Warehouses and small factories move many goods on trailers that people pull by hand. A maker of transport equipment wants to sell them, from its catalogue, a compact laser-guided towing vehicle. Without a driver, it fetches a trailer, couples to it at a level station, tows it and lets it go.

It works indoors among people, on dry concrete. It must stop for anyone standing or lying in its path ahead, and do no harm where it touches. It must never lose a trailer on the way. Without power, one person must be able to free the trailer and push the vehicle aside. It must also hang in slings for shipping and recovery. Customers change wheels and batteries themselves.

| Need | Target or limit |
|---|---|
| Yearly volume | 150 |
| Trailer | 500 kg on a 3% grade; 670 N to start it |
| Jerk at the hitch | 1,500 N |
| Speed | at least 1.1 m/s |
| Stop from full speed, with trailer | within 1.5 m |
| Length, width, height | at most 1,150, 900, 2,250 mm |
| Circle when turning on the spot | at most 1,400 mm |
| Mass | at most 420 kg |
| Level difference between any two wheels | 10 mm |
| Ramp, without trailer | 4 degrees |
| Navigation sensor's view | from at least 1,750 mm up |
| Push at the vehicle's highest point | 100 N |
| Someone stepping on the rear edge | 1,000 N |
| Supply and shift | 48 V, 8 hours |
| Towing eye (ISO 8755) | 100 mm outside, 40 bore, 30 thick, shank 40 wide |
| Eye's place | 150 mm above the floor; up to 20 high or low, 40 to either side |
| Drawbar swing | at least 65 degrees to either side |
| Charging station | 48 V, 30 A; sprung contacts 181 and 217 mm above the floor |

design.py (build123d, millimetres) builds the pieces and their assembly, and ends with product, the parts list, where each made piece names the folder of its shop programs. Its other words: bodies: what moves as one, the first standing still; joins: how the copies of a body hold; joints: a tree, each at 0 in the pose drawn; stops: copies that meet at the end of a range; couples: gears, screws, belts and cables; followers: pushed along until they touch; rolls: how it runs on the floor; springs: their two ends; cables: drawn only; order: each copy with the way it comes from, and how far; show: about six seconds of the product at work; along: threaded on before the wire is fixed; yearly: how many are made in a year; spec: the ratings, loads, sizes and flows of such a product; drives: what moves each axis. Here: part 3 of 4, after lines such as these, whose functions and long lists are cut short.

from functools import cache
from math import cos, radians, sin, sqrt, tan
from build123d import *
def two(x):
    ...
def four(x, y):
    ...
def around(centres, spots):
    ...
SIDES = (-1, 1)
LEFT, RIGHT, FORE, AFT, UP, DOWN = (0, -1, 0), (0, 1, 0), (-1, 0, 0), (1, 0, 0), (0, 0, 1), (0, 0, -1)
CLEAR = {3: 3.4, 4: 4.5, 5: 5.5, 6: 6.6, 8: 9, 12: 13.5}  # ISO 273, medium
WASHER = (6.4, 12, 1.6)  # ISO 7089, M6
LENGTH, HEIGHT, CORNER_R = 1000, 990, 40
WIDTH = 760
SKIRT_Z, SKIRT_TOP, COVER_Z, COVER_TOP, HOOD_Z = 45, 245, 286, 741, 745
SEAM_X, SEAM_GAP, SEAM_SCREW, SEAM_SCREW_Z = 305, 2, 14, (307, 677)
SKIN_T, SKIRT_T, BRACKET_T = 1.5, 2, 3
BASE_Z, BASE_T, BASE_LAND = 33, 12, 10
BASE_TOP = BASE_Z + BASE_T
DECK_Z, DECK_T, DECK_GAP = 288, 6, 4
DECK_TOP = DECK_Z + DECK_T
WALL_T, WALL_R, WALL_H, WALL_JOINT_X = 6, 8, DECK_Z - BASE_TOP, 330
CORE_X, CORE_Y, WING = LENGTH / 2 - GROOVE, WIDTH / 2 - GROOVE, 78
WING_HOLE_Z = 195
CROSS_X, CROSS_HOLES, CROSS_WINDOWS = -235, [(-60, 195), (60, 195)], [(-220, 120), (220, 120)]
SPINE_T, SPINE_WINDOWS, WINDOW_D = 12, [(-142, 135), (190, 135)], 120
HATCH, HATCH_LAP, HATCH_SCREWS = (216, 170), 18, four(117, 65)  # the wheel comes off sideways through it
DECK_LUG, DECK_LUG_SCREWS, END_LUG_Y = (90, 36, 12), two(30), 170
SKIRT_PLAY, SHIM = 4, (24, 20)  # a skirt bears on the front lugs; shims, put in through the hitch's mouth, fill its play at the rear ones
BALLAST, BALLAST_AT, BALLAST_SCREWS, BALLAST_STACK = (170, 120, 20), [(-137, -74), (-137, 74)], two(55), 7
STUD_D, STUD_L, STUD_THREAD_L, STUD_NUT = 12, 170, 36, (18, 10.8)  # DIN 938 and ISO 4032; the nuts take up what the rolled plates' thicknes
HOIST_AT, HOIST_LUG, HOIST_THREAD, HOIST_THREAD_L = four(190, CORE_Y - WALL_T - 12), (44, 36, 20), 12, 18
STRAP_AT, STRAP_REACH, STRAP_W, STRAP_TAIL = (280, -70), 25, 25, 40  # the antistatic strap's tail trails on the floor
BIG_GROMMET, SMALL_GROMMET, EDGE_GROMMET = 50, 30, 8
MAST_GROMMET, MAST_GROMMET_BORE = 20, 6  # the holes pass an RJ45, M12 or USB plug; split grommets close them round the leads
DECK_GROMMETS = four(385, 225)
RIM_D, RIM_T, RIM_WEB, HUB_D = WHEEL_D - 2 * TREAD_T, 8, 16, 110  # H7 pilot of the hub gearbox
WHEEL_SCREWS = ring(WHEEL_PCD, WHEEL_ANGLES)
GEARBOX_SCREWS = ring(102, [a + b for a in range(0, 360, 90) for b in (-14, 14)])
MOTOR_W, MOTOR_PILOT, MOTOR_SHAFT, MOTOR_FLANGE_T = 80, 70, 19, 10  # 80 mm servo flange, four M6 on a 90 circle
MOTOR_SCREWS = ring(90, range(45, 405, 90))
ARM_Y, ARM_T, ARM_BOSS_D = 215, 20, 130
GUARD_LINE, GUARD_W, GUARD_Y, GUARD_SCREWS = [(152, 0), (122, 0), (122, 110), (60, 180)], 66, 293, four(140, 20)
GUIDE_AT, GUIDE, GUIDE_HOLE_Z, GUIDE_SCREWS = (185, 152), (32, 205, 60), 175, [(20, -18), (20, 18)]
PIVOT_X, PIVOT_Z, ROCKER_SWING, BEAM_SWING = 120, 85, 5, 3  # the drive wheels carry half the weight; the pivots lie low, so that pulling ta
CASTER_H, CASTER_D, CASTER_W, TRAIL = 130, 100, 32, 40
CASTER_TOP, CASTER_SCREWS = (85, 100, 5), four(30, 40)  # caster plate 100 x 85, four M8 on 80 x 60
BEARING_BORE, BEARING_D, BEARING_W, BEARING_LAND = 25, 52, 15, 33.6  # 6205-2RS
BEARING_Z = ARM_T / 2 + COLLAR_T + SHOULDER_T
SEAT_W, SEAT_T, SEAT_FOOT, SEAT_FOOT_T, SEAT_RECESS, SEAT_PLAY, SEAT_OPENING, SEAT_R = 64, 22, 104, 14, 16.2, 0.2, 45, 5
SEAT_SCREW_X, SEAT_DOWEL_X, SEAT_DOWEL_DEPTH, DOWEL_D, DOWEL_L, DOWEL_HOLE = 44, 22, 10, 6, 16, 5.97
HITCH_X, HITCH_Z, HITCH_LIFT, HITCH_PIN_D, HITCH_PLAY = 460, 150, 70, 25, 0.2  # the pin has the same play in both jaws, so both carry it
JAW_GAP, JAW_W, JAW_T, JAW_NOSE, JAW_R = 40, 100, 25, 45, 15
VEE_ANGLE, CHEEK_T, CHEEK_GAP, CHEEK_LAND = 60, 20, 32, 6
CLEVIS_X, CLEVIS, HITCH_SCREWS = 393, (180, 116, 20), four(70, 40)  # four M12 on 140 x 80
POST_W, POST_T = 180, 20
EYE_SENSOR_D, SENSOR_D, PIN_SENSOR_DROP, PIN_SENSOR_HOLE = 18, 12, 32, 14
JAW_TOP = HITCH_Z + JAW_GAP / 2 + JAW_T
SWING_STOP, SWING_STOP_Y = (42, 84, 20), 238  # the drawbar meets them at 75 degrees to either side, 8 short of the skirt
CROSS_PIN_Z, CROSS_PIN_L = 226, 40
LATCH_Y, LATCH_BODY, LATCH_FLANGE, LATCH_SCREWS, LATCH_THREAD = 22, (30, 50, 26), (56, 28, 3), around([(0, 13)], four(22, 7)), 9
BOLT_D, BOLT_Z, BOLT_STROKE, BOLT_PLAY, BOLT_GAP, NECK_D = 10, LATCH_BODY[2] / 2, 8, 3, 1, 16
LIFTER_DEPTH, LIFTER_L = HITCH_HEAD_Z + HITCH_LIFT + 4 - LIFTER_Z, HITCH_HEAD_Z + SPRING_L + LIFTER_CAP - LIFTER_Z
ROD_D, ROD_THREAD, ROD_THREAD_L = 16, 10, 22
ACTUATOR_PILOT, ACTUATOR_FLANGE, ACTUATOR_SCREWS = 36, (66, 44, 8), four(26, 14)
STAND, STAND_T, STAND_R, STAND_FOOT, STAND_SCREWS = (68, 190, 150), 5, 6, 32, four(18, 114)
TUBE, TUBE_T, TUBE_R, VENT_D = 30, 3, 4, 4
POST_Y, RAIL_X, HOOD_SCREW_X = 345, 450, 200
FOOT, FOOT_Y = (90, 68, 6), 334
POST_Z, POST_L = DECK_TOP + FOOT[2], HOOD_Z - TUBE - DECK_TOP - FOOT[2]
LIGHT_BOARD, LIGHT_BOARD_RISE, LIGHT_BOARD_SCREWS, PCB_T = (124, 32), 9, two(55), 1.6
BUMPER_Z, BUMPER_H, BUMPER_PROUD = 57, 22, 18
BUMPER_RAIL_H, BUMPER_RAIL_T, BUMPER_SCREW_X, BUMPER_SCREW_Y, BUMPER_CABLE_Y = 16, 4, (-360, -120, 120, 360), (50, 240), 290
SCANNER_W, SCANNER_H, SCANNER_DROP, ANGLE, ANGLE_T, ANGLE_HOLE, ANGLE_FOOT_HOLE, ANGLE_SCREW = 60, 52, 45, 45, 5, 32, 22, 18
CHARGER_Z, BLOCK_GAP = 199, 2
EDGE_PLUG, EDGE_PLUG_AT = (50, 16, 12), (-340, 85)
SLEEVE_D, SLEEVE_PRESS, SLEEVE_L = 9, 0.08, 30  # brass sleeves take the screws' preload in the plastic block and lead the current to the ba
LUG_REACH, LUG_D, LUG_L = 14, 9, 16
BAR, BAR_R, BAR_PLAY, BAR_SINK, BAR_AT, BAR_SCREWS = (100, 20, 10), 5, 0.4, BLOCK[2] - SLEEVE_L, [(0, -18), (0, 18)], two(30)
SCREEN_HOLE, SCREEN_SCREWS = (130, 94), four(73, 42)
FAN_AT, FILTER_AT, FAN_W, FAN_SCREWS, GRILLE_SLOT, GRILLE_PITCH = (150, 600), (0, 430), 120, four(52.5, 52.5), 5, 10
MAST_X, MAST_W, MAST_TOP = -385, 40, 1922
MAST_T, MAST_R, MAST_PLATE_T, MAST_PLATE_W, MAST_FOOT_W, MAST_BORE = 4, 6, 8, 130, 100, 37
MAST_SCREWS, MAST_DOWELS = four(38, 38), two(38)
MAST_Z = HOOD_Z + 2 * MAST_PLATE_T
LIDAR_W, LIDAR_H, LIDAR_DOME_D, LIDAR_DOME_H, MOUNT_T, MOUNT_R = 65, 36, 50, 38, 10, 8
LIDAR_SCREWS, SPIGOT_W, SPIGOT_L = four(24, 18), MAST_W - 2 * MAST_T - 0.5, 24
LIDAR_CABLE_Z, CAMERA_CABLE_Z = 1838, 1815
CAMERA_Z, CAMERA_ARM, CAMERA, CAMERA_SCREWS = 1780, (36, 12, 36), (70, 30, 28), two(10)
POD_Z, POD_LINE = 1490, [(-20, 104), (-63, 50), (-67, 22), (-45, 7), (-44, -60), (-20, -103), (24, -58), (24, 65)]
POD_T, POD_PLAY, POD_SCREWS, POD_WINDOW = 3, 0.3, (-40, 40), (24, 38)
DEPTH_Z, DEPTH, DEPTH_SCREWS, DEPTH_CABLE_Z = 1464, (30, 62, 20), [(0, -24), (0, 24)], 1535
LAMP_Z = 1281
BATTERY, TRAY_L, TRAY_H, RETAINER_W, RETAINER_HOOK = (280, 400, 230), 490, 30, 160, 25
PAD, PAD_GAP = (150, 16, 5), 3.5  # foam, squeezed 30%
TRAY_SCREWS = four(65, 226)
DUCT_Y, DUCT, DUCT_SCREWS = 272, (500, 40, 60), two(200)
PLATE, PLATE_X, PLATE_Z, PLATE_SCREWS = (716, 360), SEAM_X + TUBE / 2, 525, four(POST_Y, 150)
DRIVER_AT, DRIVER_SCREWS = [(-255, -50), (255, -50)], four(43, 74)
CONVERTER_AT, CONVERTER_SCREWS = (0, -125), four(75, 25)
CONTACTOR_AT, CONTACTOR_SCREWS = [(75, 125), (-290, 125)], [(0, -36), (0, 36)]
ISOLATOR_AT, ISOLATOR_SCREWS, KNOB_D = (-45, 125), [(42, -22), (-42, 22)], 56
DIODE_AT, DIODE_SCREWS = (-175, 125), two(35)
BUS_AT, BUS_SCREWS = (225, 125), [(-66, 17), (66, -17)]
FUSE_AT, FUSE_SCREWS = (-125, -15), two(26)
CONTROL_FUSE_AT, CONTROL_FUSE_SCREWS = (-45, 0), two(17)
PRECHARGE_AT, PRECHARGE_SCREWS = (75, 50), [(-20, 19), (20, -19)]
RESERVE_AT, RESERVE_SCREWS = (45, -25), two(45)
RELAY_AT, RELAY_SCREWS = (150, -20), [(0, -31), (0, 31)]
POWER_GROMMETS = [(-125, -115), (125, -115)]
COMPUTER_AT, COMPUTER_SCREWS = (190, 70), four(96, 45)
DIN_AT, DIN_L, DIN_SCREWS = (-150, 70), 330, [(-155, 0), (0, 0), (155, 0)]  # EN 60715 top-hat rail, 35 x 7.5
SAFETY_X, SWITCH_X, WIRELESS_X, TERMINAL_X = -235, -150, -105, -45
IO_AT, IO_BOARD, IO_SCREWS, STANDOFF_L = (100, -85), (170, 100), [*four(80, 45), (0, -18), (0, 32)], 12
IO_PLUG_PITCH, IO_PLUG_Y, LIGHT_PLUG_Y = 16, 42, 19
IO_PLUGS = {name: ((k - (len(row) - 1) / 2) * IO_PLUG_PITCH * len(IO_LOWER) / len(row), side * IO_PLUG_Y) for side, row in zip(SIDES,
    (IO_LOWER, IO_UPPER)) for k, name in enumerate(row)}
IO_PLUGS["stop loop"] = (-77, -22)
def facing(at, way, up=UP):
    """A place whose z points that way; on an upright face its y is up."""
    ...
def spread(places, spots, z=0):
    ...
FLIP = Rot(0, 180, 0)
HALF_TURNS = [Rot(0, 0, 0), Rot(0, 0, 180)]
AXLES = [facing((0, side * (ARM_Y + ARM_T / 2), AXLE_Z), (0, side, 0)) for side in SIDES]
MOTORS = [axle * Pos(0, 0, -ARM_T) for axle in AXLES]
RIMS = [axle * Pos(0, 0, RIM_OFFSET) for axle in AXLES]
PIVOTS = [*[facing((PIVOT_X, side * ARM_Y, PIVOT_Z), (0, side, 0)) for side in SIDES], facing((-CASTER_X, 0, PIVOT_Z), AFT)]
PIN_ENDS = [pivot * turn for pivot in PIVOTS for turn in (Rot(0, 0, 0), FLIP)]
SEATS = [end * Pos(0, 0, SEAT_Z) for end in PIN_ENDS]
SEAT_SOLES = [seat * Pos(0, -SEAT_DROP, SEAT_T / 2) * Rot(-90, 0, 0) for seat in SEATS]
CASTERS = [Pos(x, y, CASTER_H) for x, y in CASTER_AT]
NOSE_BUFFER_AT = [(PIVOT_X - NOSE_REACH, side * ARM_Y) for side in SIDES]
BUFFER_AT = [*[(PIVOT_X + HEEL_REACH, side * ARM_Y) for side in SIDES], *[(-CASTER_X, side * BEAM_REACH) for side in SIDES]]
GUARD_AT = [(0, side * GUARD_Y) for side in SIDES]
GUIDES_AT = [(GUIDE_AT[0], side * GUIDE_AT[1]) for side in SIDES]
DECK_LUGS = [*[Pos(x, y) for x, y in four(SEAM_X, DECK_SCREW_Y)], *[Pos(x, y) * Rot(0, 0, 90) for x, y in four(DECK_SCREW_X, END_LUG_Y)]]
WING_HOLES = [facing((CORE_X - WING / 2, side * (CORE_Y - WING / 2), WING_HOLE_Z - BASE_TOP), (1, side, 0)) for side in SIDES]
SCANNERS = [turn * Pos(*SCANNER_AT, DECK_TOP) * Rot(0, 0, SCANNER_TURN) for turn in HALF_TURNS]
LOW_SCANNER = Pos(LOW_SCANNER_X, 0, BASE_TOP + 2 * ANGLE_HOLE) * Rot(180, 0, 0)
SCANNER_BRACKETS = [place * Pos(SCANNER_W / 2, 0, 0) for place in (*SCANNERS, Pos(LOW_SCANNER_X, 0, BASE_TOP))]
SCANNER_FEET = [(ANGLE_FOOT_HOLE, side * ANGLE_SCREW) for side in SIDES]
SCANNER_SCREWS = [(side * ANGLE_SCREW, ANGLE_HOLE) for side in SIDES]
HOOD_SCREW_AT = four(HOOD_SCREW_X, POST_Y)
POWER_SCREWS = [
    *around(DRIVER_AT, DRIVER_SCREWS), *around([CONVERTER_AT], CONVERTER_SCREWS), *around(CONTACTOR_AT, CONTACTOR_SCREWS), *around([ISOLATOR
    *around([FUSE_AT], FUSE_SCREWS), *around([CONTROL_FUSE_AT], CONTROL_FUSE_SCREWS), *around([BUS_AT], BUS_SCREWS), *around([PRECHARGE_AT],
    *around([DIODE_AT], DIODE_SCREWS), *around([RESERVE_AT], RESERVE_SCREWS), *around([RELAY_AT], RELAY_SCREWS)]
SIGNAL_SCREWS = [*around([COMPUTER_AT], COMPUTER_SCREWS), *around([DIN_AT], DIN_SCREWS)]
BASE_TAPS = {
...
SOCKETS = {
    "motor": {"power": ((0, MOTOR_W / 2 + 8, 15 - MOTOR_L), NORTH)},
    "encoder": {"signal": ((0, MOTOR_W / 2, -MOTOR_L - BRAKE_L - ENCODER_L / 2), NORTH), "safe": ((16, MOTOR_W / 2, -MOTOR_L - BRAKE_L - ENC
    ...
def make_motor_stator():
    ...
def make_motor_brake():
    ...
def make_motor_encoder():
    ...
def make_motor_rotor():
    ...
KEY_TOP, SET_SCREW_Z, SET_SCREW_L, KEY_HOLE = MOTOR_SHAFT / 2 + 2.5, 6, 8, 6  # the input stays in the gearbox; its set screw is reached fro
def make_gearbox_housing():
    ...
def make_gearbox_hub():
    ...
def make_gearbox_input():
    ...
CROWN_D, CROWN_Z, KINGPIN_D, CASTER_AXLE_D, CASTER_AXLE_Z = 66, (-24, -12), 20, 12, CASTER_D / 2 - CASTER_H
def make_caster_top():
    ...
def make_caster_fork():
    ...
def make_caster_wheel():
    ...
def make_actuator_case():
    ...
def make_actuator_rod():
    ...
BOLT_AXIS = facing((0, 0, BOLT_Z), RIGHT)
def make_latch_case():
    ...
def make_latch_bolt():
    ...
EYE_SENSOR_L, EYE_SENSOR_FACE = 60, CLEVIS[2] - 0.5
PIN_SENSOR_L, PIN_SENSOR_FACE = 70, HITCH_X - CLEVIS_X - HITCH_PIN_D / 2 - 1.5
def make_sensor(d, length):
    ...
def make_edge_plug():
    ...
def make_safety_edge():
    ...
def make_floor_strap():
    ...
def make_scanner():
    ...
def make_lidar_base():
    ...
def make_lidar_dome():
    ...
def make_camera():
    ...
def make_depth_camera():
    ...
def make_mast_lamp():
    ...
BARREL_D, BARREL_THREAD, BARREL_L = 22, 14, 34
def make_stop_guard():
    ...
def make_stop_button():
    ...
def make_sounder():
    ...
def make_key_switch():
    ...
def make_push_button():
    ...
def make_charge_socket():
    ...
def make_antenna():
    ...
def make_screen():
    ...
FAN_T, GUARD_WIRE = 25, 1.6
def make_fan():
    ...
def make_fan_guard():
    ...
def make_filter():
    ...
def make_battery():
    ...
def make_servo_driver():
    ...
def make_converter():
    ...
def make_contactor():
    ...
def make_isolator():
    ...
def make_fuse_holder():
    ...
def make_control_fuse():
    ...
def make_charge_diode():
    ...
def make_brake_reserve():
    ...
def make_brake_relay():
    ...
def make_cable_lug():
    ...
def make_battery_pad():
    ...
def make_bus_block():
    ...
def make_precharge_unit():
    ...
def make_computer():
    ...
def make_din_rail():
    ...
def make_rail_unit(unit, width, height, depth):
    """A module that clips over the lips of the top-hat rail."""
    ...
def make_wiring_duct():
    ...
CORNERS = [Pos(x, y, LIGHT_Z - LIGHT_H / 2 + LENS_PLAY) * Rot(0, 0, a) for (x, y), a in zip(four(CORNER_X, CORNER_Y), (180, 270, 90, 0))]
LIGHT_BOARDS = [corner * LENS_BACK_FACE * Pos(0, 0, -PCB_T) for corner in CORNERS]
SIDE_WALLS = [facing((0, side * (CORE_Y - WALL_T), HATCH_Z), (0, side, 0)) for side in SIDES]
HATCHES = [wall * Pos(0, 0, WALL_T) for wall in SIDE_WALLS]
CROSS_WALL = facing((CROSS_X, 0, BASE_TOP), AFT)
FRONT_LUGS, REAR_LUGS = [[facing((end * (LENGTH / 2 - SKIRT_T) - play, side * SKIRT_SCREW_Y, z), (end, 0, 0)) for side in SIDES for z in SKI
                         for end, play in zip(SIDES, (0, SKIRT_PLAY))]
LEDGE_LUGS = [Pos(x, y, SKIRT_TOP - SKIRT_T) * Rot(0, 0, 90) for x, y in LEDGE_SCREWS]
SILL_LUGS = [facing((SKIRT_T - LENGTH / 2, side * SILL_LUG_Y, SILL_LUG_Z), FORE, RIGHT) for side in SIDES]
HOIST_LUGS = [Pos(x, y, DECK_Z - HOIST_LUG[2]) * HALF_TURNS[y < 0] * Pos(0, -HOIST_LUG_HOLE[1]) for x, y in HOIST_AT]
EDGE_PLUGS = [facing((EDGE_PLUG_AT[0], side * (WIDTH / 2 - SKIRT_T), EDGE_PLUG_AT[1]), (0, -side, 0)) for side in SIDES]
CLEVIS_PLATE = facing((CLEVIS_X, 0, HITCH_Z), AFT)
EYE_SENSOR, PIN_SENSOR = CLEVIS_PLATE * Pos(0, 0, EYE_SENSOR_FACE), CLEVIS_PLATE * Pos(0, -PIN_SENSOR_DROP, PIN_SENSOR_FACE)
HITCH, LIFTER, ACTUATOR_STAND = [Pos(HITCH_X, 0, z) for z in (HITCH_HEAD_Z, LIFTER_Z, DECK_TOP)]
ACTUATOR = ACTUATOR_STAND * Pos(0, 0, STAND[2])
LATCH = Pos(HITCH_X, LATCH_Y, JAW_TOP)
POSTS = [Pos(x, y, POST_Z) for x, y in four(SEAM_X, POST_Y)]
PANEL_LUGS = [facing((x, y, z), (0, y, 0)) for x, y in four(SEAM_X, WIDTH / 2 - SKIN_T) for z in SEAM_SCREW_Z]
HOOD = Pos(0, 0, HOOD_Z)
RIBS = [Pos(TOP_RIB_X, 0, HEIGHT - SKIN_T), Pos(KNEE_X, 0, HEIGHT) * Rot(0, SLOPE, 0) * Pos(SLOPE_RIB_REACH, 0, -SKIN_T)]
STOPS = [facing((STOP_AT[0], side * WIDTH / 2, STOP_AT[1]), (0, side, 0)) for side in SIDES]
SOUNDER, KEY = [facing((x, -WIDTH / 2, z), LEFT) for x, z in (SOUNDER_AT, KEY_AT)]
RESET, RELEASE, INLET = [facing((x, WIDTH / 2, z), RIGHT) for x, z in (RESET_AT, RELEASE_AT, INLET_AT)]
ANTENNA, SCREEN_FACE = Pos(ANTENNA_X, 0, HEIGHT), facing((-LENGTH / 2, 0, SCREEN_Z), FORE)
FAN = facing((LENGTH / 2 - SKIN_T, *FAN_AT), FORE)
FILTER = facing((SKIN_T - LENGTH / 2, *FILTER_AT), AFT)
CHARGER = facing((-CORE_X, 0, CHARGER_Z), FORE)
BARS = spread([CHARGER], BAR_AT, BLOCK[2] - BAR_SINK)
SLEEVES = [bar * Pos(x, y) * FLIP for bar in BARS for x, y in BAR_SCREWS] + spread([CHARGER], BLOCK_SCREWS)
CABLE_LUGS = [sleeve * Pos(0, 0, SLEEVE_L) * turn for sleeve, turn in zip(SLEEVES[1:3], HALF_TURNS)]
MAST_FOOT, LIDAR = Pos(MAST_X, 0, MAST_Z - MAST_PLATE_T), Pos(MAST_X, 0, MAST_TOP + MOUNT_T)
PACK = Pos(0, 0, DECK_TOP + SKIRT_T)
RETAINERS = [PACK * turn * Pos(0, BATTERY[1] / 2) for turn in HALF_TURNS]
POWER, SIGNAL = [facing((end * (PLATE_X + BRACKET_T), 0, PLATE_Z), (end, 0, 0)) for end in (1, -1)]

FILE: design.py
DRIVERS, CONTACTORS = spread([POWER], DRIVER_AT), spread([POWER], CONTACTOR_AT)
CONVERTER, ISOLATOR, FUSE, CONTROL_FUSE, BUS, PRECHARGE, DIODE, RESERVE = spread([POWER], [CONVERTER_AT, ISOLATOR_AT, FUSE_AT, CONTROL_FUSE_AT, BUS_AT, PRECHARGE_AT,
                                                                                           DIODE_AT, RESERVE_AT])
RELAY = POWER * Pos(*RELAY_AT)
COMPUTER, DIN_RAIL, SAFETY, SWITCH, WIRELESS, TERMINALS = spread([SIGNAL],
                                                                 [COMPUTER_AT, DIN_AT, *[(x, DIN_AT[1]) for x in (SAFETY_X, SWITCH_X, WIRELESS_X, TERMINAL_X)]])
IO = SIGNAL * Pos(*IO_AT, STANDOFF_L - BRACKET_T)
WINGS = [turn * Pos(0, 0, BASE_TOP) * hole for turn in HALF_TURNS for hole in WING_HOLES]
GUIDES = [Pos(x, y, BASE_TOP) for x, y in GUIDES_AT]
FITTINGS = {"Stop button-1": STOPS[0], "Stop button-2": STOPS[1], "Sounder-1": SOUNDER, "Key switch-1": KEY, "Antenna-1": ANTENNA, "Reset button-1": RESET,
            "Release button-1": RELEASE, "Charge socket-1": INLET}


def on_mast(z, way=FORE):
    return facing(Vector(MAST_X, 0, z) + Vector(way) * MAST_W / 2, way)


def reverse(places):
    return [place * FLIP for place in places]


def skirt_inside(side, z):
    along = [facing((x, side * (WIDTH / 2 - SKIRT_T), z), (0, -side, 0)) for x in BUMPER_SCREW_X]
    return along + [facing((end * (LENGTH / 2 - SKIRT_T), side * y, z), (-end, 0, 0)) for end in SIDES for y in BUMPER_SCREW_Y]


# Screws by their job: standard, size, length, and the place of each head. Those in metal go in with medium thread adhesive.
SCREWS = {
    "Gearbox screw": ("ISO4762", 8, 30, reverse(spread(MOTORS, GEARBOX_SCREWS))),
    "Motor screw": ("ISO4762", 6, 25, reverse(spread(MOTORS, MOTOR_SCREWS, -MOTOR_FLANGE_T))),
    "Wheel screw": ("ISO4762", 8, 25, spread(RIMS, WHEEL_SCREWS, RIM_WEB)),
    "Caster screw": ("ISO4762", 8, 16, reverse(spread(CASTERS, CASTER_SCREWS, -CASTER_TOP[2]))),
    "Seat screw": ("ISO4762", 8, 25, spread(SEAT_SOLES, two(SEAT_SCREW_X), SEAT_FOOT_T)),
    "Guard screw": ("ISO4762", 5, 10, spread([Pos(0, 0, BASE_TOP)], around(GUARD_AT, GUARD_SCREWS), SKIN_T)),
    "Guide screw": ("ISO4762", 5, 12, spread([Pos(0, 0, BASE_TOP)], [*around(GUIDES_AT, GUIDE_SCREWS), STRAP_AT], BRACKET_T)),
    "Hatch screw": ("ISO7380", 5, 8, spread(HATCHES, HATCH_SCREWS, SKIN_T)),
    "Clevis screw": ("ISO4762", 12, 40, spread([CLEVIS_PLATE], HITCH_SCREWS, CLEVIS[2])),
    "Latch screw": ("ISO4762", 4, 10, spread([LATCH], LATCH_SCREWS, LATCH_FLANGE[2])),
    "Bar screw": ("ISO4762", 6, 40, spread(SLEEVES[:4], [(0, 0)], SLEEVE_L + WASHER[2])),
    "Block screw": ("ISO4762", 6, 40, spread(SLEEVES[4:], [(0, 0)], SLEEVE_L + WASHER[2])),
    "Rail screw": ("ISO7380", 4, 6, [place for side in SIDES for place in skirt_inside(side, BUMPER_Z)]),
    "Light board screw": ("ISO7380", 3, 8, reverse(spread(LIGHT_BOARDS, LIGHT_BOARD_SCREWS))),
    "Lens screw": ("ISO7380", 3, 8, [corner * ear * Pos(0, 0, SKIRT_T) for corner in CORNERS for ear in LENS_EARS]),
    "Skirt screw": ("ISO7380", 6, 10, [lug * Pos(0, 0, SKIRT_T) for lug in FRONT_LUGS + LEDGE_LUGS + SILL_LUGS]),
    "Shim screw": ("ISO7380", 6, 16, [lug * Pos(0, 0, SKIRT_PLAY + SKIRT_T) for lug in REAR_LUGS]),
    "Deck screw": ("ISO4762", 8, 16, spread(DECK_LUGS[4:], DECK_LUG_SCREWS, DECK_TOP)),
    "Frame screw": ("ISO4762", 8, 25, spread(DECK_LUGS[:4], DECK_LUG_SCREWS, POST_Z)),
    "Duct screw": ("ISO7380", 4, 8, spread([Pos(0, DUCT_Y, DECK_TOP)], DUCT_SCREWS, 2)),
    "Tray screw": ("ISO4762", 6, 12, spread([PACK], TRAY_SCREWS, BRACKET_T)),
    "Actuator screw": ("ISO4762", 5, 16, spread([ACTUATOR], ACTUATOR_SCREWS, ACTUATOR_FLANGE[2])),
    "Stand screw": ("ISO4762", 6, 12, spread([ACTUATOR_STAND], STAND_SCREWS, STAND_T)),
    "Scanner screw": ("ISO4762", 4, 12, [bracket * facing((ANGLE_T, y, z), AFT) for bracket in SCANNER_BRACKETS for y, z in SCANNER_SCREWS]),
    "Scanner bracket screw": ("ISO4762", 6, 12, spread(SCANNER_BRACKETS, SCANNER_FEET, ANGLE_T)),
    "Power unit screw": ("ISO4762", 4, 10, spread([POWER], POWER_SCREWS, 3)),
    "Computer screw": ("ISO4762", 4, 10, spread([COMPUTER], COMPUTER_SCREWS, 3)),
    "DIN rail screw": ("ISO7380", 4, 8, spread([DIN_RAIL], DIN_SCREWS, 1)),
    "Board screw": ("ISO7380", 3, 6, spread([IO], IO_SCREWS, PCB_T)),
    "Plate screw": ("ISO4762", 6, 12, spread([POWER, SIGNAL], PLATE_SCREWS, WASHER[2])),
    "Mast screw": ("ISO4762", 8, 16, spread([MAST_FOOT], MAST_SCREWS, MAST_PLATE_T)),
    "Screen screw": ("ISO7380", 4, 6, reverse(spread([SCREEN_FACE], SCREEN_SCREWS, -SKIN_T))),
    "Hood screw": ("ISO4762", 6, 40, reverse(spread([HOOD], HOOD_SCREW_AT, -TUBE - WASHER[2]))),
    "Lidar screw": ("ISO4762", 3, 16, reverse(spread([LIDAR], LIDAR_SCREWS, -MOUNT_T))),
    "Mount screw": ("ISO7380", 5, 12, [on_mast(MAST_TOP - SPIGOT_L / 2, way) for way in (LEFT, RIGHT)]),
    "Camera screw": ("ISO4762", 4, 60, spread([on_mast(CAMERA_Z)], CAMERA_SCREWS, CAMERA_ARM[2] + CAMERA[2] - 8)),
    "Depth camera screw": ("ISO4762", 4, 20, spread([on_mast(DEPTH_Z)], DEPTH_SCREWS, DEPTH[2] - 4)),
    "Pod screw": ("ISO7380", 4, 8, [on_mast(POD_Z + z, way) * Pos(0, 0, POD_PLAY + POD_T) for way in (LEFT, RIGHT) for z in POD_SCREWS]),
    "Fan screw": ("ISO7380", 4, 10, reverse(spread([FAN, FILTER], FAN_SCREWS, -SKIN_T))),
    "Fan guard screw": ("ISO7380", 4, 10, spread([FAN], FAN_SCREWS, FAN_T + GUARD_WIRE)),
    "Panel screw": ("ISO7380", 5, 10, spread(PANEL_LUGS, two(SEAM_SCREW), SKIN_T)),
}


def screws(name):
    standard, d, length, places = SCREWS[name]
    screw = (make_cap_screw if standard == "ISO4762" else make_button_screw)(d, length)
    return copies(screw, places)

def under(name):
    return [place * Pos(0, 0, -WASHER[2]) for place in SCREWS[name][3]]


def copies(piece, places):
    return [place * piece for place in places]


if __name__ == "__main__":
    on_base = Pos(0, 0, BASE_TOP)
    assembly = Compound(children=[
        Pos(0, 0, BASE_Z) * make_base_plate(),  # Base plate-1
        *copies(make_side_wall(), SIDE_WALLS),  # Side wall
        on_base * HALF_TURNS[1] * make_front_wall(),  # Front wall-1
        on_base * make_rear_wall(),  # Rear wall-1
        CROSS_WALL * make_cross_wall(),  # Cross wall-1
        facing((0, SPINE_T / 2, BASE_TOP), LEFT) * make_spine(),  # Spine-1
        CLEVIS_PLATE * Pos(0, 0, -POST_T) * make_hitch_post(),  # Hitch post-1
        *copies(make_deck_lug(), spread(DECK_LUGS, [(0, 0)], DECK_Z - DECK_LUG[2])),  # Deck lug
        *copies(make_skirt_lug(), FRONT_LUGS + LEDGE_LUGS + SILL_LUGS),  # Skirt lug
        on_base * HALF_TURNS[1] * Pos(CORE_X, 0) * make_bumper_sill(),  # Bumper sill-1
        *copies(make_lifting_lug(), HOIST_LUGS),  # Lifting lug
        *copies(make_rear_lug(), REAR_LUGS),  # Rear lug
        *copies(make_shim(), [lug * turn for lug, turn in zip(REAR_LUGS, 2 * HALF_TURNS)]),  # Skirt shim
        *copies(make_swing_stop(), [facing((CORE_X, side * SWING_STOP_Y + SWING_STOP[2] / 2, HITCH_Z), LEFT) for side in SIDES]),  # Swing stop
        *copies(make_dowel(), spread([on_base], BASE_DOWELS, -DOWEL_L / 2)),  # Seat dowel
        *copies(make_buffer(), spread([on_base], BUFFER_AT)),  # Buffer
        *copies(make_nose_buffer(), spread([on_base], NOSE_BUFFER_AT)),  # Nose buffer
        *copies(make_ballast_plate(), [place for k in range(BALLAST_STACK) for place in spread([on_base], BALLAST_AT, k * BALLAST[2])]),  # Ballast plate
        *copies(make_ballast_stud(), spread([on_base], BASE_TAPS[STUD_D])),  # Ballast stud
        *copies(make_nut(STUD_D, *STUD_NUT), spread([on_base], BASE_TAPS[STUD_D], BALLAST_STACK * BALLAST[2])),  # Ballast nut
        *copies(make_wheel_guard(), spread([on_base], GUARD_AT)),  # Wheel guard
        *copies(make_cable_guide(), GUIDES),  # Cable guide
        *copies(make_inspection_cover(), HATCHES),  # Inspection cover
        on_base * Pos(*STRAP_AT) * make_floor_strap(),  # Floor strap-1
        *copies(make_grommet(SMALL_GROMMET, WALL_T), WINGS),  # Wall grommet
        *copies(make_grommet(SMALL_GROMMET, BRACKET_T), [guide * facing((0, 0, GUIDE_HOLE_Z), FORE) for guide in GUIDES]),  # Guide grommet
        *copies(make_grommet(BIG_GROMMET, DECK_T), spread([Pos(0, 0, DECK_TOP)], DECK_GROMMETS) + spread([CROSS_WALL], CROSS_HOLES, WALL_T)),  # Deck grommet

        *copies(make_rocker_arm(), [facing((PIVOT_X, side * ARM_Y + ARM_T / 2, PIVOT_Z), LEFT) for side in SIDES]),  # Rocker arm
        PIVOTS[2] * Pos(0, 0, -ARM_T / 2) * make_caster_beam(),  # Caster beam-1
        *copies(make_caster_plate(), CASTERS),  # Caster plate
        *copies(make_pivot_pin(), PIVOTS),  # Pivot pin
        *copies(make_ring(BEARING_BORE, BEARING_LAND, BEARING_W), [end * Pos(0, 0, BEARING_Z) for end in PIN_ENDS]),  # Inner ring
        *copies(make_ring(BEARING_LAND + 0.1, BEARING_D, BEARING_W), [end * Pos(0, 0, BEARING_Z) for end in PIN_ENDS]),  # Outer ring
        *copies(make_bearing_seat(), SEATS),  # Bearing seat
        *copies(make_motor_stator(), MOTORS),  # Motor stator
        *copies(make_motor_brake(), MOTORS),  # Motor brake
        *copies(make_motor_encoder(), MOTORS),  # Motor encoder
        *copies(make_motor_rotor(), MOTORS),  # Motor rotor
        *copies(make_gearbox_housing(), AXLES),  # Gearbox housing
        *copies(make_gearbox_input(), AXLES),  # Gearbox input
        *copies(make_set_screw(5, SET_SCREW_L), [axle * facing((0, KEY_TOP + SET_SCREW_L, SET_SCREW_Z), RIGHT) for axle in AXLES]),  # Set screw
        *copies(make_gearbox_hub(), AXLES),  # Gearbox hub
        *copies(make_wheel_rim(), RIMS),  # Wheel rim
        *copies(make_wheel_tread(), RIMS),  # Wheel tread
        *copies(make_caster_top(), CASTERS),  # Caster top
        *copies(make_caster_fork(), CASTERS),  # Caster fork
        *copies(make_caster_wheel(), [caster * facing((TRAIL, 0, CASTER_AXLE_Z), LEFT) for caster in CASTERS]),  # Caster wheel

        CLEVIS_PLATE * make_clevis_plate(),  # Clevis plate-1
        Pos(HITCH_X, 0, HITCH_Z - JAW_GAP / 2 - JAW_T) * make_lower_jaw(),  # Lower jaw-1
        Pos(HITCH_X, 0, JAW_TOP) * Rot(180, 0, 0) * make_upper_jaw(),  # Upper jaw-1
        *copies(make_hitch_cheek(), [Pos(HITCH_X, 0, HITCH_Z) * Rot(turn, 0, 0) * Pos(0, 0, -CHEEK_T / 2) for turn in (0, 180)]),  # Hitch cheek
        Pos(HITCH_X, 0, JAW_TOP) * make_hitch_bush(),  # Hitch bush-1
        HITCH * make_hitch_pin(),  # Hitch pin-1
        facing((HITCH_X, CROSS_PIN_L / 2, CROSS_PIN_Z), LEFT) * make_dowel(CROSS_PIN_L),  # Cross pin-1
        HITCH * make_hitch_spring(),  # Hitch spring-1
        LIFTER * make_lifting_sleeve(),  # Lifting sleeve-1
        LIFTER * Pos(0, 0, LIFTER_L) * make_nut(ROD_THREAD, 16, 5),  # Rod nut-1
        ACTUATOR_STAND * make_actuator_stand(),  # Actuator stand-1
        ACTUATOR * make_actuator_case(),  # Actuator case-1
        ACTUATOR * make_actuator_rod(),  # Actuator rod-1
        LATCH * make_latch_case(),  # Latch case-1
        LATCH * BOLT_AXIS * make_latch_bolt(),  # Latch bolt-1
        EYE_SENSOR * make_sensor(EYE_SENSOR_D, EYE_SENSOR_L),  # Drawbar sensor-1
        CLEVIS_PLATE * FLIP * make_nut(EYE_SENSOR_D, 24, 4),  # Drawbar sensor nut-1
        PIN_SENSOR * make_sensor(SENSOR_D, PIN_SENSOR_L),  # Pin sensor-1
        CLEVIS_PLATE * Pos(0, -PIN_SENSOR_DROP) * FLIP * make_nut(SENSOR_D, 18, 6),  # Sensor nut-1
        CHARGER * make_charging_block(),  # Charging block-1
        *copies(make_contact_bar(), BARS),  # Contact bar
        *copies(make_ring(CLEAR[6], SLEEVE_D + SLEEVE_PRESS, SLEEVE_L), SLEEVES),  # Block sleeve
        *copies(make_ring(*WASHER), spread(SLEEVES[:1] + SLEEVES[3:], [(0, 0)], SLEEVE_L)),  # Block washer
        *copies(make_cable_lug(), CABLE_LUGS),  # Cable lug

        Pos(0, 0, SKIRT_Z) * make_left_skirt(),  # Left skirt-1
        Pos(0, 0, SKIRT_Z) * make_right_skirt(),  # Right skirt-1
        *copies(make_skirt_ledge(), spread(HALF_TURNS, [(0, 0)], SKIRT_TOP - SKIRT_T)),  # Skirt ledge
        *copies(make_bumper_rail(), [Pos(0, 0, BUMPER_Z), Pos(0, 0, BUMPER_Z) * Rot(180, 0, 0)]),  # Bumper rail
        *copies(make_safety_edge(), spread(HALF_TURNS, [(0, 0)], BUMPER_Z)),  # Safety edge
        *copies(make_grommet(EDGE_GROMMET, SKIRT_T), [facing((-LENGTH / 2, side * BUMPER_CABLE_Y, BUMPER_Z), FORE) for side in SIDES]),  # Edge grommet
        *copies(make_edge_plug(), EDGE_PLUGS),  # Edge plug
        *copies(make_light_lens(), CORNERS),  # Light lens
        *copies(make_light_board(), LIGHT_BOARDS),  # Light board

        Pos(0, 0, DECK_Z) * make_deck(),  # Deck-1
        *copies(make_lifting_eye(), spread([Pos(0, 0, DECK_TOP)], HOIST_AT)),  # Lifting eye
        *copies(make_frame_foot(), [Pos(x, y, DECK_TOP) * Rot(0, 0, 180 * (y < 0)) for x, y in four(SEAM_X, FOOT_Y)]),  # Frame foot
        *copies(make_frame_post(), POSTS),  # Frame post
        *copies(make_side_rail(), [facing((-SIDE_RAIL_L / 2, side * POST_Y, HOOD_Z - TUBE / 2), AFT) for side in SIDES]),  # Side rail
        *copies(make_cross_rail(), [facing((x, CROSS_RAIL_L / 2, HOOD_Z - TUBE / 2), LEFT) for x in (-RAIL_X, -SEAM_X, SEAM_X, RAIL_X)]),  # Cross rail
        *copies(make_panel_lug(), PANEL_LUGS),  # Panel lug
        *copies(make_frame_bush(), spread([POWER, SIGNAL], PLATE_SCREWS, -BRACKET_T - TUBE)),  # Frame bush
        *copies(make_frame_sleeve(), spread([HOOD], HOOD_SCREW_AT, -TUBE)),  # Frame sleeve
        Pos(MAST_X, 0, HOOD_Z) * make_mast_plate(),  # Mast plate-1
        MAST_FOOT * make_grommet(SMALL_GROMMET, MAST_PLATE_T),  # Foot grommet-1
        *copies(make_scanner(), [*SCANNERS, LOW_SCANNER]),  # Scanner
        *copies(make_scanner_bracket(), SCANNER_BRACKETS),  # Scanner bracket
        Pos(0, 0, DECK_TOP) * make_battery_tray(),  # Battery tray-1
        PACK * make_battery(),  # Battery-1
        *copies(make_battery_retainer(), RETAINERS),  # Battery retainer
        *copies(make_battery_pad(), spread(RETAINERS, [(0, PAD[1] / 2 - RETAINER_HOOK + 2)], BATTERY[2] + PAD_GAP)),  # Battery pad
        Pos(0, DUCT_Y, DECK_TOP) * make_wiring_duct(),  # Wiring duct-1

        POWER * make_power_plate(),  # Power plate-1
        SIGNAL * make_signal_plate(),  # Signal plate-1
        *copies(make_clinch_nut(4), reverse(spread([POWER], POWER_SCREWS, -BRACKET_T) + spread([SIGNAL], SIGNAL_SCREWS, -BRACKET_T))),  # Plate clinch nut
        *copies(make_ring(3, 4.2, STANDOFF_L), spread([IO], IO_SCREWS, -STANDOFF_L)),  # Standoff
        *copies(make_grommet(BIG_GROMMET, BRACKET_T), spread([POWER], POWER_GROMMETS)),  # Plate grommet
        *copies(make_ring(*WASHER), under("Plate screw")),  # Plate washer
        *copies(make_servo_driver(), DRIVERS),  # Servo driver
        *copies(make_contactor(), CONTACTORS),  # Contactor
        CONVERTER * make_converter(),  # Converter-1
        ISOLATOR * make_isolator(),  # Isolator-1
        FUSE * make_fuse_holder(),  # Fuse holder-1
        CONTROL_FUSE * make_control_fuse(),  # Control fuse-1
        BUS * make_bus_block(),  # Bus block-1
        PRECHARGE * make_precharge_unit(),  # Precharge unit-1
        DIODE * make_charge_diode(),  # Charge diode-1
        RESERVE * make_brake_reserve(),  # Brake reserve-1
        RELAY * make_brake_relay(),  # Brake relay-1
        COMPUTER * make_computer(),  # Navigation computer-1
        DIN_RAIL * make_din_rail(),  # DIN rail-1
        SAFETY * make_rail_unit("safety", 120, 100, 90),  # Safety controller-1
        SWITCH * make_rail_unit("switch", 30, 100, 80),  # Ethernet switch-1
        WIRELESS * make_rail_unit("wireless", 40, 100, 80),  # Wireless client-1
        TERMINALS * make_rail_unit("terminals", 56, 50, 45),  # Terminal strip-1
        IO * make_io_board(),  # IO board-1

        *copies(make_side_panel(), [turn * Pos(0, -WIDTH / 2, COVER_Z) for turn in HALF_TURNS]),  # Side panel
        Pos(0, 0, COVER_Z) * HALF_TURNS[1] * make_front_cover(),  # Front cover-1
        Pos(0, 0, COVER_Z) * make_rear_cover(),  # Rear cover-1
        FAN * make_fan(),  # Fan-1
        FAN * Pos(0, 0, FAN_T) * make_fan_guard(),  # Fan guard-1
        FILTER * make_filter(),  # Filter-1
        HOOD * make_hood_top(),  # Hood top-1
        HOOD * make_hood_wall(),  # Hood wall-1
        HOOD * Pos(LENGTH / 2, 0) * make_hood_tail(),  # Hood tail-1
        *copies(make_hood_rib(), RIBS),  # Hood rib
        *copies(make_ring(*WASHER), under("Hood screw")),  # Hood washer
        *copies(make_clinch_nut(6), spread([HOOD], HOOD_SCREW_AT, SKIN_T)),  # Hood clinch nut
        *copies(make_stop_guard(), STOPS),  # Stop guard
        *copies(make_stop_button(), spread(STOPS, [(0, 0)], 2)),  # Stop button
        SOUNDER * make_sounder(),  # Sounder-1
        KEY * make_key_switch(),  # Key switch-1
        ANTENNA * make_antenna(),  # Antenna-1
        RESET * make_push_button(),  # Reset button-1
        RELEASE * make_push_button(),  # Release button-1
        INLET * make_charge_socket(),  # Charge socket-1
        *copies(make_nut(BARREL_D, 27, 5), reverse(spread(FITTINGS.values(), [(0, 0)], -SKIN_T))),  # Panel nut
        SCREEN_FACE * make_screen(),  # Touch screen-1

        MAST_FOOT * make_mast_foot(),  # Mast foot-1
        Pos(MAST_X, 0, MAST_Z) * make_mast_tube(),  # Mast tube-1
        *copies(make_dowel(), spread([MAST_FOOT], MAST_DOWELS, -DOWEL_L / 2)),  # Mast dowel
        Pos(MAST_X, 0, HEIGHT) * make_mast_collar(),  # Mast collar-1
        *copies(make_grommet(MAST_GROMMET, MAST_T, MAST_GROMMET_BORE), [on_mast(CAMERA_CABLE_Z), on_mast(DEPTH_CABLE_Z), on_mast(LIDAR_CABLE_Z, AFT)]),  # Mast grommet
        Pos(MAST_X, 0, MAST_TOP) * make_lidar_mount(),  # Lidar mount-1
        LIDAR * make_lidar_base(),  # Lidar base-1
        LIDAR * Pos(0, 0, LIDAR_H) * make_lidar_dome(),  # Lidar dome-1
        on_mast(CAMERA_Z) * make_camera_arm(),  # Camera arm-1
        on_mast(CAMERA_Z) * Pos(0, 0, CAMERA_ARM[2]) * make_camera(),  # Camera-1
        on_mast(DEPTH_Z) * make_depth_camera(),  # Depth camera-1
        Pos(MAST_X, 0, POD_Z) * make_camera_pod(),  # Camera pod-1
        on_mast(LAMP_Z) * make_mast_lamp(),  # Mast lamp-1

        *screws("Gearbox screw"),  # Gearbox screw
        *screws("Motor screw"),  # Motor screw
        *screws("Wheel screw"),  # Wheel screw
        *screws("Caster screw"),  # Caster screw
        *screws("Seat screw"),  # Seat screw
        *screws("Guard screw"),  # Guard screw
        *screws("Guide screw"),  # Guide screw
        *screws("Hatch screw"),  # Hatch screw
        *screws("Clevis screw"),  # Clevis screw
        *screws("Latch screw"),  # Latch screw
        *screws("Bar screw"),  # Bar screw
        *screws("Block screw"),  # Block screw
        *screws("Rail screw"),  # Rail screw
        *screws("Light board screw"),  # Light board screw
        *screws("Lens screw"),  # Lens screw
        *screws("Skirt screw"),  # Skirt screw
        *screws("Shim screw"),  # Shim screw
        *screws("Deck screw"),  # Deck screw
        *screws("Frame screw"),  # Frame screw
        *screws("Duct screw"),  # Duct screw
        *screws("Tray screw"),  # Tray screw
        *screws("Actuator screw"),  # Actuator screw
        *screws("Stand screw"),  # Stand screw
        *screws("Scanner screw"),  # Scanner screw
        *screws("Scanner bracket screw"),  # Scanner bracket screw
        *screws("Power unit screw"),  # Power unit screw
        *screws("Computer screw"),  # Computer screw
        *screws("DIN rail screw"),  # DIN rail screw
        *screws("Board screw"),  # Board screw
        *screws("Plate screw"),  # Plate screw
        *screws("Mast screw"),  # Mast screw
        *screws("Screen screw"),  # Screen screw
        *screws("Hood screw"),  # Hood screw
        *screws("Lidar screw"),  # Lidar screw
        *screws("Mount screw"),  # Mount screw
        *screws("Camera screw"),  # Camera screw
        *screws("Depth camera screw"),  # Depth camera screw
        *screws("Pod screw"),  # Pod screw
        *screws("Fan screw"),  # Fan screw
        *screws("Fan guard screw"),  # Fan guard screw
        *screws("Panel screw"),  # Panel screw
    ])


# Cables

def socket(place, unit, name):
    at, way = SOCKETS[unit][name]
    return place * Plane(Vector(at) + Vector(way) * PLUG_L, z_dir=way).location


def io_plug(name):
    return IO * Pos(*IO_PLUGS[name], PCB_T)


def barrel_end(place):
    return place * Pos(0, 0, -BARREL_L) * FLIP


def to(x=None, y=None, z=None):
    return x, y, z


def cable(d, colour, start, *corners, end, ends_on="chassis"):
    """From one plug round the corners, each of which keeps what it doesn't name, and straight into the other plug."""
    path, inward = [start.position], -Plane(end).z_dir
    for corner in corners:
        path.append(Vector(*[old if new is None else new for old, new in zip(path[-1], corner)]))
    path += [end.position - inward * (end.position - path[-1]).dot(inward), end.position]
    path = [p for k, p in enumerate(path) if k == 0 or (p - path[k - 1]).length > 0.01]
    legs = [b - a for a, b in zip(path, path[1:])]
    ways = [leg.normalized() for leg in legs]
    wants = [0, *[BEND * d * tan(radians(a.get_angle(b) / 2)) for a, b in zip(ways, ways[1:])], 0]
    room = [min(1, (leg.length - 1) / max(a + b, 0.01)) for leg, a, b in zip(legs, wants, wants[1:])]
    points = [(path[0], ways[0])]
    for k in range(1, len(legs)):
        reach = wants[k] * min(room[k - 1], room[k])
        points += [(path[k] - ways[k - 1] * reach, ways[k - 1]), (path[k] + ways[k] * reach, ways[k])] if reach > 0.1 else []
    through = [["chassis", at, way] for at, way in points] + [[ends_on, path[-1], ways[-1]]]
    if ends_on != "chassis":
        through[-2][0] = ends_on
    return {"d": d, "finish": f"{colour} rubber", "through": through}


BEND, POWER_D, SYSTEM_D, DATA_D, LEAD_D, THIN_D = 4.5, 9, 6, 5, 4, 3  # a bend's radius in diameters; 16 mm2 and 2 x 6 mm2 are 9 across
DUCT_LANES, DUCT_LEVELS = [DUCT_Y + 13 * k for k in (-1, 0, 1)], [DECK_TOP + z for z in (12, 20, 28, 37, 45)]
GROMMET_X, GROMMET_Y = DECK_GROMMETS[-1]


def in_duct(front_x, lane, level, rear_x):
    return to(x=front_x), to(z=DUCT_LEVELS[level]), to(y=DUCT_LANES[lane]), to(x=rear_x)


def in_grommet(end, side, dx, dy, z=None):
    return to(end * GROMMET_X + dx, side * GROMMET_Y + dy, z)


def by_wing(end, side, rise, out):
    """A corner in line with a corner wall's grommet, that far outside it in x and y."""
    return to(end * (CORE_X - WING / 2 + out), side * (CORE_Y - WING / 2 + out), WING_HOLE_Z + rise)


def drive_cables(k):
    side, driver, rocker = SIDES[k], DRIVERS[k], ("left rocker", "right rocker")[k]
    guide_x, guide_y, guide_z = GUIDE_AT[0], side * GUIDE_AT[1], BASE_TOP + GUIDE_HOLE_Z
    return [cable(d, colour, socket(driver, "driver", name), to(z=370), in_grommet(1, side, -11, dy - side * 6, 325), to(z=guide_z + dz + 8),
                  to(guide_x + 70, guide_y, guide_z + dz), to(x=guide_x - 35),
                  to(70, side * y, guide_z + arch), end=end, ends_on=rocker)
            for d, colour, name, dy, dz, y, arch, end in ((POWER_D, "orange", "motor", -6, 5, 105, 25, socket(MOTORS[k], "motor", "power")),
                                                          (SYSTEM_D, "green", "encoder", 6, -7, 80, 0, socket(MOTORS[k], "encoder", "signal")))]


def speed_cable(k, name, dy, z):
    y, hole_z = CROSS_HOLES[k][0], BASE_TOP + CROSS_HOLES[k][1]
    return cable(DATA_D, "yellow", socket(SAFETY, "safety", name), to(z=385), in_grommet(-1, 1, 15, dy, 345), to(z=z), to(-290, y, hole_z + 14), to(x=-195),
                 to(-120, SIDES[k] * 45), to(x=-70, z=hole_z), end=socket(MOTORS[k], "encoder", "safe"), ends_on=("left rocker", "right rocker")[k])


def charge_cable(k, colour, start, *corners):
    """Under the deck it keeps outside the motors' way up."""
    side, z = SIDES[k], BASE_TOP + CROSS_HOLES[k][1]
    return cable(POWER_D, colour, start, *corners, in_grommet(1, side, 0, side * 16, 325), to(z=260), to(x=-150), to(-180, CROSS_HOLES[k][0], z),
                 to(x=-300), to(-400, side * (BAR_SCREWS[1][0] - LUG_REACH), CHARGER_Z + BAR_AT[k][1]), end=CABLE_LUGS[k] * Pos(LUG_REACH, 0, LUG_L))


def light_cable(k, name, *corners):
    """A loop behind the skirt lets that come right off before it is unplugged."""
    end, side = four(1, 1)[k]
    plug = LIGHT_BOARDS[k] * Pos(0, LIGHT_PLUG_Y, PCB_T + 3) * Rot(-90, 0, 0)
    return cable(LEAD_D, "grey", io_plug(name), *corners, in_grommet(end, side, end * 13, 3 * end), to(z=228), by_wing(end, side, -4, -20), by_wing(end, side, -4, 22),
                 to(end * 390, side * 364), to(x=end * 200), to(z=158), to(x=end * 385, z=174), end=plug)


def edge_cables(k, name, *corners):
    """The edge's own tail to its coupling, and from there a loop and the lead to the safety controller."""
    side, (length, _, height) = SIDES[k], EDGE_PLUG
    tail = facing((-LENGTH / 2 - BUMPER_RAIL_T, side * BUMPER_CABLE_Y, BUMPER_Z), AFT)
    fore, aft = [facing((EDGE_PLUGS[k] * Pos(0, 0, height / 2 + 1)).position + Vector(way) * length / 2, way) for way in (FORE, AFT)]
    return [cable(LEAD_D, "black", tail, to(x=-480), to(-455, fore.position.Y, fore.position.Z), end=fore),
            cable(LEAD_D, "black", aft, to(x=-170), to(y=side * 352, z=120), to(x=-365), to(z=WING_HOLE_Z + 5), by_wing(-1, side, 5, 22), by_wing(-1, side, 5, -20),
                  in_grommet(-1, side, -11, side * 11, 245), *corners, end=socket(SAFETY, "safety", name))]


def sensor_cable(name, sensor, length, x, *corners):
    return cable(LEAD_D, "grey", socket(SAFETY, "safety", name), *corners, to(z=272), to(x, 40), to(z=sensor.position.Z), end=sensor * Pos(0, 0, -length) * FLIP)


def by_scanner(k):
    """A corner straight ahead of a corner scanner's plug."""
    return to(*(socket(SCANNERS[k], "scanner", "system") * Pos(0, 0, 14)).position)


def down_the_mast(x, y, z):
    return to(MAST_X + x, y, z), to(z=HOOD_Z - 20)

# Supply
# 48 V from the battery (60 Ah, 120 A peak): fuse 100 A, isolator, main contactor, bus block with a 40 A fuse for each driver (19 A rated, 57 A for 2 s).
# 48 V charge, 30 A: contact bars, charge contactor, diode with its 40 A fuse, isolator. The diode keeps the bars dead even if the contactor welds; the IO board
# closes that once the vehicle has docked, and reads its mirror contact. The charge socket feeds the diode directly, and so revives a flat battery.
# 24 V, 10 A (180 W at most are drawn) from the converter, which has a 10 A fuse behind the isolator and is switched on by the key: with the key off, nothing draws.
# It feeds the terminal strip, then computer, safety controller, Ethernet switch (PoE for lidar and Wi-Fi) and IO board; and the brake reserve, then both drivers' logic.
# Each motor with its brake (orange) and its encoder (green) hangs on its own driver. The drivers' brake outputs have a supply of their own, 24 V 1 A from the reserve
# through two force-guided contacts of the brake relay, which the safety controller holds and reads back: when it lets go, the brakes close whatever the drivers do.
# The reserve's own cells are switched in only while the release button is held: they join behind the relay and lift both brakes, with STO on, so that a dead vehicle can be pushed.
# Stop buttons, scanners, safety edges, pin sensor, latch contact, the charge socket's pilot and both encoders' sine-cosine outputs reach the safety controller on two channels,
# reset button and drawbar sensor on one. A plug in the charge socket opens the pilot: STO stays on and the brakes shut until it is out and reset is pressed.
# A hard stop is STO and the brake relay at once. The brakes bite within 50 ms; at a grip of 0.5 they slow the 870 kg train by 1.2 m/s2, or 0.9 down a 3% grade.
# Scanners and stop buttons start a monitored ramp (SS1-r): the drivers brake with the motors at 1 m/s2, into the battery or their resistors; STO and brakes follow at standstill.
# A wheel that runs 0.1 m/s above the ramp trips the hard stop. From 1.26 m/s the train stands after 0.92 m, or after 1.2 m if the ramp fails; the field is 1.5 m long.
# The safety controller switches the scanners' fields by the wheels' speed and direction. The low scanner guards forward travel. Where only the edges guard what lies low
# (reversing, turning on the spot, coupling, docking), no point of the bumper may move faster than 0.08 m/s; more than that trips the hard stop.
# An edge trips the hard stop too: 2 mm to switch, 4 until the brakes bite and 3.6 to stand are 9.6 of the 11 that it gives.
# A scanner's stop ends by itself 2 s after the field is clear. Stop buttons, edges and every hard stop need the reset button;
# after STO the stop buttons also drop the precharge module, which closes the main contactor only after it has charged the drivers.
# The hitch actuator's supply (the IO board's stop loop) and the latch's coil (24 V 0.5 A) come from the safety controller, and only while both encoders show standstill,
# the brakes are shut, no stop button or edge is pressed, and the computer asks for them over Ethernet at a level coupling station. The latch holds against the actuator's 300 N,
# so no CAN command or stuck output frees the trailer. With an eye in the hitch, but no pin in the lower jaw or no bolt in its neck, 150 mm of creep is allowed and no more.
# The IO board switches corner lights, mast lamp, sounder, fan and charge contactor, reverses the hitch actuator, and reads both its end switches.
# CAN runs from the computer through the IO board to the battery and the drivers, whose link also carries SS1 and STO; screen and cameras hang on the computer.
# The cables are tied together and to the frame every 150, and have their plugs; ties and plug bodies are left out
MAIN, CHARGE = CONTACTORS
CABLES = [
    cable(POWER_D, "red", socket(PACK, "battery", "plus"), end=socket(FUSE, "fuse", "in")),
    cable(POWER_D, "red", socket(FUSE, "fuse", "out"), end=socket(ISOLATOR, "isolator", "in")),
    cable(POWER_D, "red", socket(ISOLATOR, "isolator", "out"), to(z=735), end=socket(MAIN, "contactor", "west")),
    cable(POWER_D, "red", socket(MAIN, "contactor", "east"), to(z=725), end=socket(BUS, "bus", "plus")),
    cable(POWER_D, "black", socket(PACK, "battery", "minus"), to(x=363), end=socket(BUS, "bus", "minus")),
    cable(POWER_D, "black", socket(BUS, "bus", "left"), to(z=588), to(y=-150), end=socket(DRIVERS[0], "driver", "supply")),
    cable(POWER_D, "black", socket(BUS, "bus", "right"), to(x=432), to(z=596), end=socket(DRIVERS[1], "driver", "supply")),
    *[cable(THIN_D, "red", socket(PRECHARGE, "precharge", way), to(y=PRECHARGE_AT[0] + side * 52),
            end=socket(MAIN, "contactor", f"sense {way}")) for way, side in zip(("west", "east"), SIDES)],
    cable(LEAD_D, "red", socket(ISOLATOR, "isolator", "controls"), end=socket(CONTROL_FUSE, "control fuse", "in")),
    cable(LEAD_D, "red", socket(CONTROL_FUSE, "control fuse", "out"), end=socket(CONVERTER, "converter", "plus")),
    cable(LEAD_D, "black", socket(BUS, "bus", "controls"), to(z=462), end=socket(CONVERTER, "converter", "minus")),
    cable(POWER_D, "red", socket(ISOLATOR, "isolator", "charge"), to(z=735), end=socket(DIODE, "diode", "out")),
    cable(POWER_D, "red", socket(DIODE, "diode", "in"), to(z=725), end=socket(CHARGE, "contactor", "east")),
    charge_cable(0, "red", socket(CHARGE, "contactor", "west"), to(z=725), to(425, -240), to(z=400)),
    charge_cable(1, "black", socket(BUS, "bus", "charge"), to(z=470), to(400, 215, 400)),
    cable(SYSTEM_D, "red", barrel_end(INLET * Pos(-4, 0)), to(y=305), to(x=402, z=790), to(y=DIODE_AT[0]), end=socket(DIODE, "diode", "inlet")),
    cable(SYSTEM_D, "black", barrel_end(INLET * Pos(4, 0)), to(y=245), to(x=373, z=790), end=socket(BUS, "bus", "inlet")),
    *drive_cables(0), *drive_cables(1),

    cable(THIN_D, "grey", barrel_end(KEY), to(y=-295), to(x=386, z=770), to(y=8), to(z=565), to(372, -12, 525), to(z=468), end=socket(CONVERTER, "converter", "key")),
    cable(THIN_D, "black", socket(CONVERTER, "converter", "drives"), to(z=455), end=socket(RESERVE, "reserve", "in")),
    *[cable(LEAD_D, "black", socket(RESERVE, "reserve", name), to(x=410), end=socket(driver, "driver", "logic")) for name, driver in zip(("left", "right"), DRIVERS)],
    cable(LEAD_D, "black", socket(RESERVE, "reserve", "brakes"), end=socket(RELAY, "relay", "in")),
    *[cable(LEAD_D, "black", socket(RELAY, "relay", name), to(x=x), end=socket(driver, "driver", "brake")) for name, x, driver in zip(("left", "right"), (408, 398), DRIVERS)],
    cable(LEAD_D, "grey", barrel_end(RELEASE), to(y=215), to(x=416, z=770), to(y=RESERVE_AT[0]), end=socket(RESERVE, "reserve", "button")),
    cable(SYSTEM_D, "black", socket(TERMINALS, "terminals", "in"), *in_duct(None, 0, 3, PLATE_X + 23), end=socket(CONVERTER, "converter", "out")),
    cable(DATA_D, "black", socket(TERMINALS, "terminals", "computer"), end=socket(COMPUTER, "computer", "supply")),
    cable(LEAD_D, "black", socket(TERMINALS, "terminals", "safety"), to(z=700), end=socket(SAFETY, "safety", "supply")),
    cable(LEAD_D, "black", socket(TERMINALS, "terminals", "switch"), to(z=680), end=socket(SWITCH, "switch", "supply")),
    cable(DATA_D, "black", socket(TERMINALS, "terminals", "board"), to(z=525), to(-375, -20), end=io_plug("supply")),
    cable(DATA_D, "blue", socket(COMPUTER, "computer", "network"), to(y=-60), to(x=-420), to(z=505), end=socket(SWITCH, "switch", "computer")),
    cable(DATA_D, "blue", socket(SWITCH, "switch", "safety"), to(z=680), end=socket(SAFETY, "safety", "network")),
    cable(DATA_D, "blue", socket(SWITCH, "switch", "wireless"), to(z=512), end=socket(WIRELESS, "wireless", "network")),
    cable(THIN_D, "black", barrel_end(ANTENNA), to(z=900), to(-383, 105, 800), end=socket(WIRELESS, "wireless", "antenna")),
    cable(DATA_D, "black", socket(SCREEN_FACE, "screen", "system"), to(x=-425), to(y=-90), end=socket(COMPUTER, "computer", "screen")),
    cable(LEAD_D, "purple", socket(COMPUTER, "computer", "can"), to(z=512), to(-365, -110), end=io_plug("computer")),
    cable(LEAD_D, "purple", io_plug("battery"), to(x=-352), to(z=325), to(x=-220), to(y=-100, z=356), end=socket(PACK, "battery", "can")),
    cable(DATA_D, "purple", io_plug("drivers"), *in_duct(-356, 0, 2, 334), to(y=-320), to(z=580), end=socket(DRIVERS[0], "driver", "control")),
    cable(DATA_D, "purple", socket(DRIVERS[0], "driver", "link"), to(z=572), to(402, -180, 555), to(y=281), to(x=385, z=578), end=socket(DRIVERS[1], "driver", "link")),

    cable(SYSTEM_D, "yellow", socket(SAFETY, "safety", "drives"), *in_duct(None, 1, 3, 388), to(z=520), to(393, 229, 555), to(z=585), end=socket(DRIVERS[1], "driver", "control")),
    cable(LEAD_D, "yellow", socket(SAFETY, "safety", "contactor"), to(z=420), to(x=-425, z=380), *in_duct(None, 2, 2, 415), to(z=538), to(y=PRECHARGE_AT[0]),
          end=socket(PRECHARGE, "precharge", "control")),
    cable(LEAD_D, "yellow", socket(PRECHARGE, "precharge", "coil"), to(x=418), end=socket(MAIN, "contactor", "coil")),
    cable(LEAD_D, "yellow", socket(SAFETY, "safety", "brakes"), *in_duct(None, 2, 4, 380), to(z=372), to(400, 300, 402), to(x=428, z=450), to(z=521), to(y=RELAY_AT[0]),
          end=socket(RELAY, "relay", "coil")),
    cable(LEAD_D, "yellow", socket(SAFETY, "safety", "latch"), *in_duct(None, 0, 4, 325), to(y=190), to(x=GROMMET_X + 1), in_grommet(1, 1, 1, -3), to(z=250), to(420, 140, JAW_TOP + BOLT_Z),
          end=socket(LATCH, "latch", "lead")),
    cable(LEAD_D, "yellow", barrel_end(INLET * Pos(0, 6)), to(y=318), to(x=-310), end=socket(SAFETY, "safety", "inlet")),
    cable(DATA_D, "yellow", socket(SAFETY, "safety", "hitch"), to(z=PLATE_Z + IO_AT[1] + IO_PLUGS["stop loop"][1]), end=io_plug("stop loop")),
    cable(SYSTEM_D, "yellow", socket(SAFETY, "safety", "rear scanner"), *in_duct(None, 2, 3, 398), to(z=385), to(440, 235), to(x=by_scanner(1)[0], z=by_scanner(1)[2]),
          by_scanner(1), end=socket(SCANNERS[1], "scanner", "system")),
    cable(SYSTEM_D, "yellow", socket(SCANNERS[0], "scanner", "system"), by_scanner(0), to(y=-245), to(x=-432, z=385), to(y=120), end=socket(SAFETY, "safety", "front scanner")),
    cable(SYSTEM_D, "yellow", socket(LOW_SCANNER, "scanner", "system"), to(y=-75), to(x=-430, z=255), to(y=120), in_grommet(-1, 1, -8, -13), to(z=400), to(x=-401, z=450),
          end=socket(SAFETY, "safety", "low scanner")),
    speed_cable(0, "left speed", -8, 272), speed_cable(1, "right speed", 8, 258),
    sensor_cable("eye", EYE_SENSOR, EYE_SENSOR_L, 332, *in_duct(None, 1, 1, 393), in_grommet(1, 1, 5, -15)),
    sensor_cable("pin", PIN_SENSOR, PIN_SENSOR_L, 348, *in_duct(None, 2, 0, 406), in_grommet(1, 1, 15, -7)),
    *edge_cables(0, "left edge", to(z=325), to(-440, -200, 355), to(y=170), to(-378, 213)),
    *edge_cables(1, "right edge", to(z=400), to(x=-378, z=440)),
    cable(LEAD_D, "yellow", barrel_end(RESET), to(y=305), to(-393, 250), end=socket(SAFETY, "safety", "reset")),
    cable(DATA_D, "yellow", barrel_end(STOPS[0] * Pos(0, 0, 2)), to(y=-310), to(x=-424, z=800), to(z=695), to(y=150), end=socket(SAFETY, "safety", "left stop")),
    cable(DATA_D, "yellow", barrel_end(STOPS[1] * Pos(0, 0, 2)), to(y=310), to(-393, 275, 800), end=socket(SAFETY, "safety", "right stop")),

    light_cable(0, "left front light", to(x=-398), to(z=345)),
    light_cable(1, "left rear light", *in_duct(-382, 0, 0, 316), to(y=-195), to(x=GROMMET_X + 13)),
    light_cable(2, "right front light", to(x=-408), to(z=340), to(y=190)),
    light_cable(3, "right rear light", *in_duct(-388, 1, 0, GROMMET_X + 13)),
    cable(SYSTEM_D, "black", io_plug("actuator"), *in_duct(-363, 1, 2, 353), to(y=135), to(x=HITCH_X), end=socket(ACTUATOR, "actuator", "lead")),
    cable(LEAD_D, "grey", io_plug("charge coil"), *in_duct(-358, 0, 1, 325), to(y=-170), to(x=438), to(z=520), to(y=CONTACTOR_AT[1][0], z=600),
          end=socket(CHARGE, "contactor", "coil")),
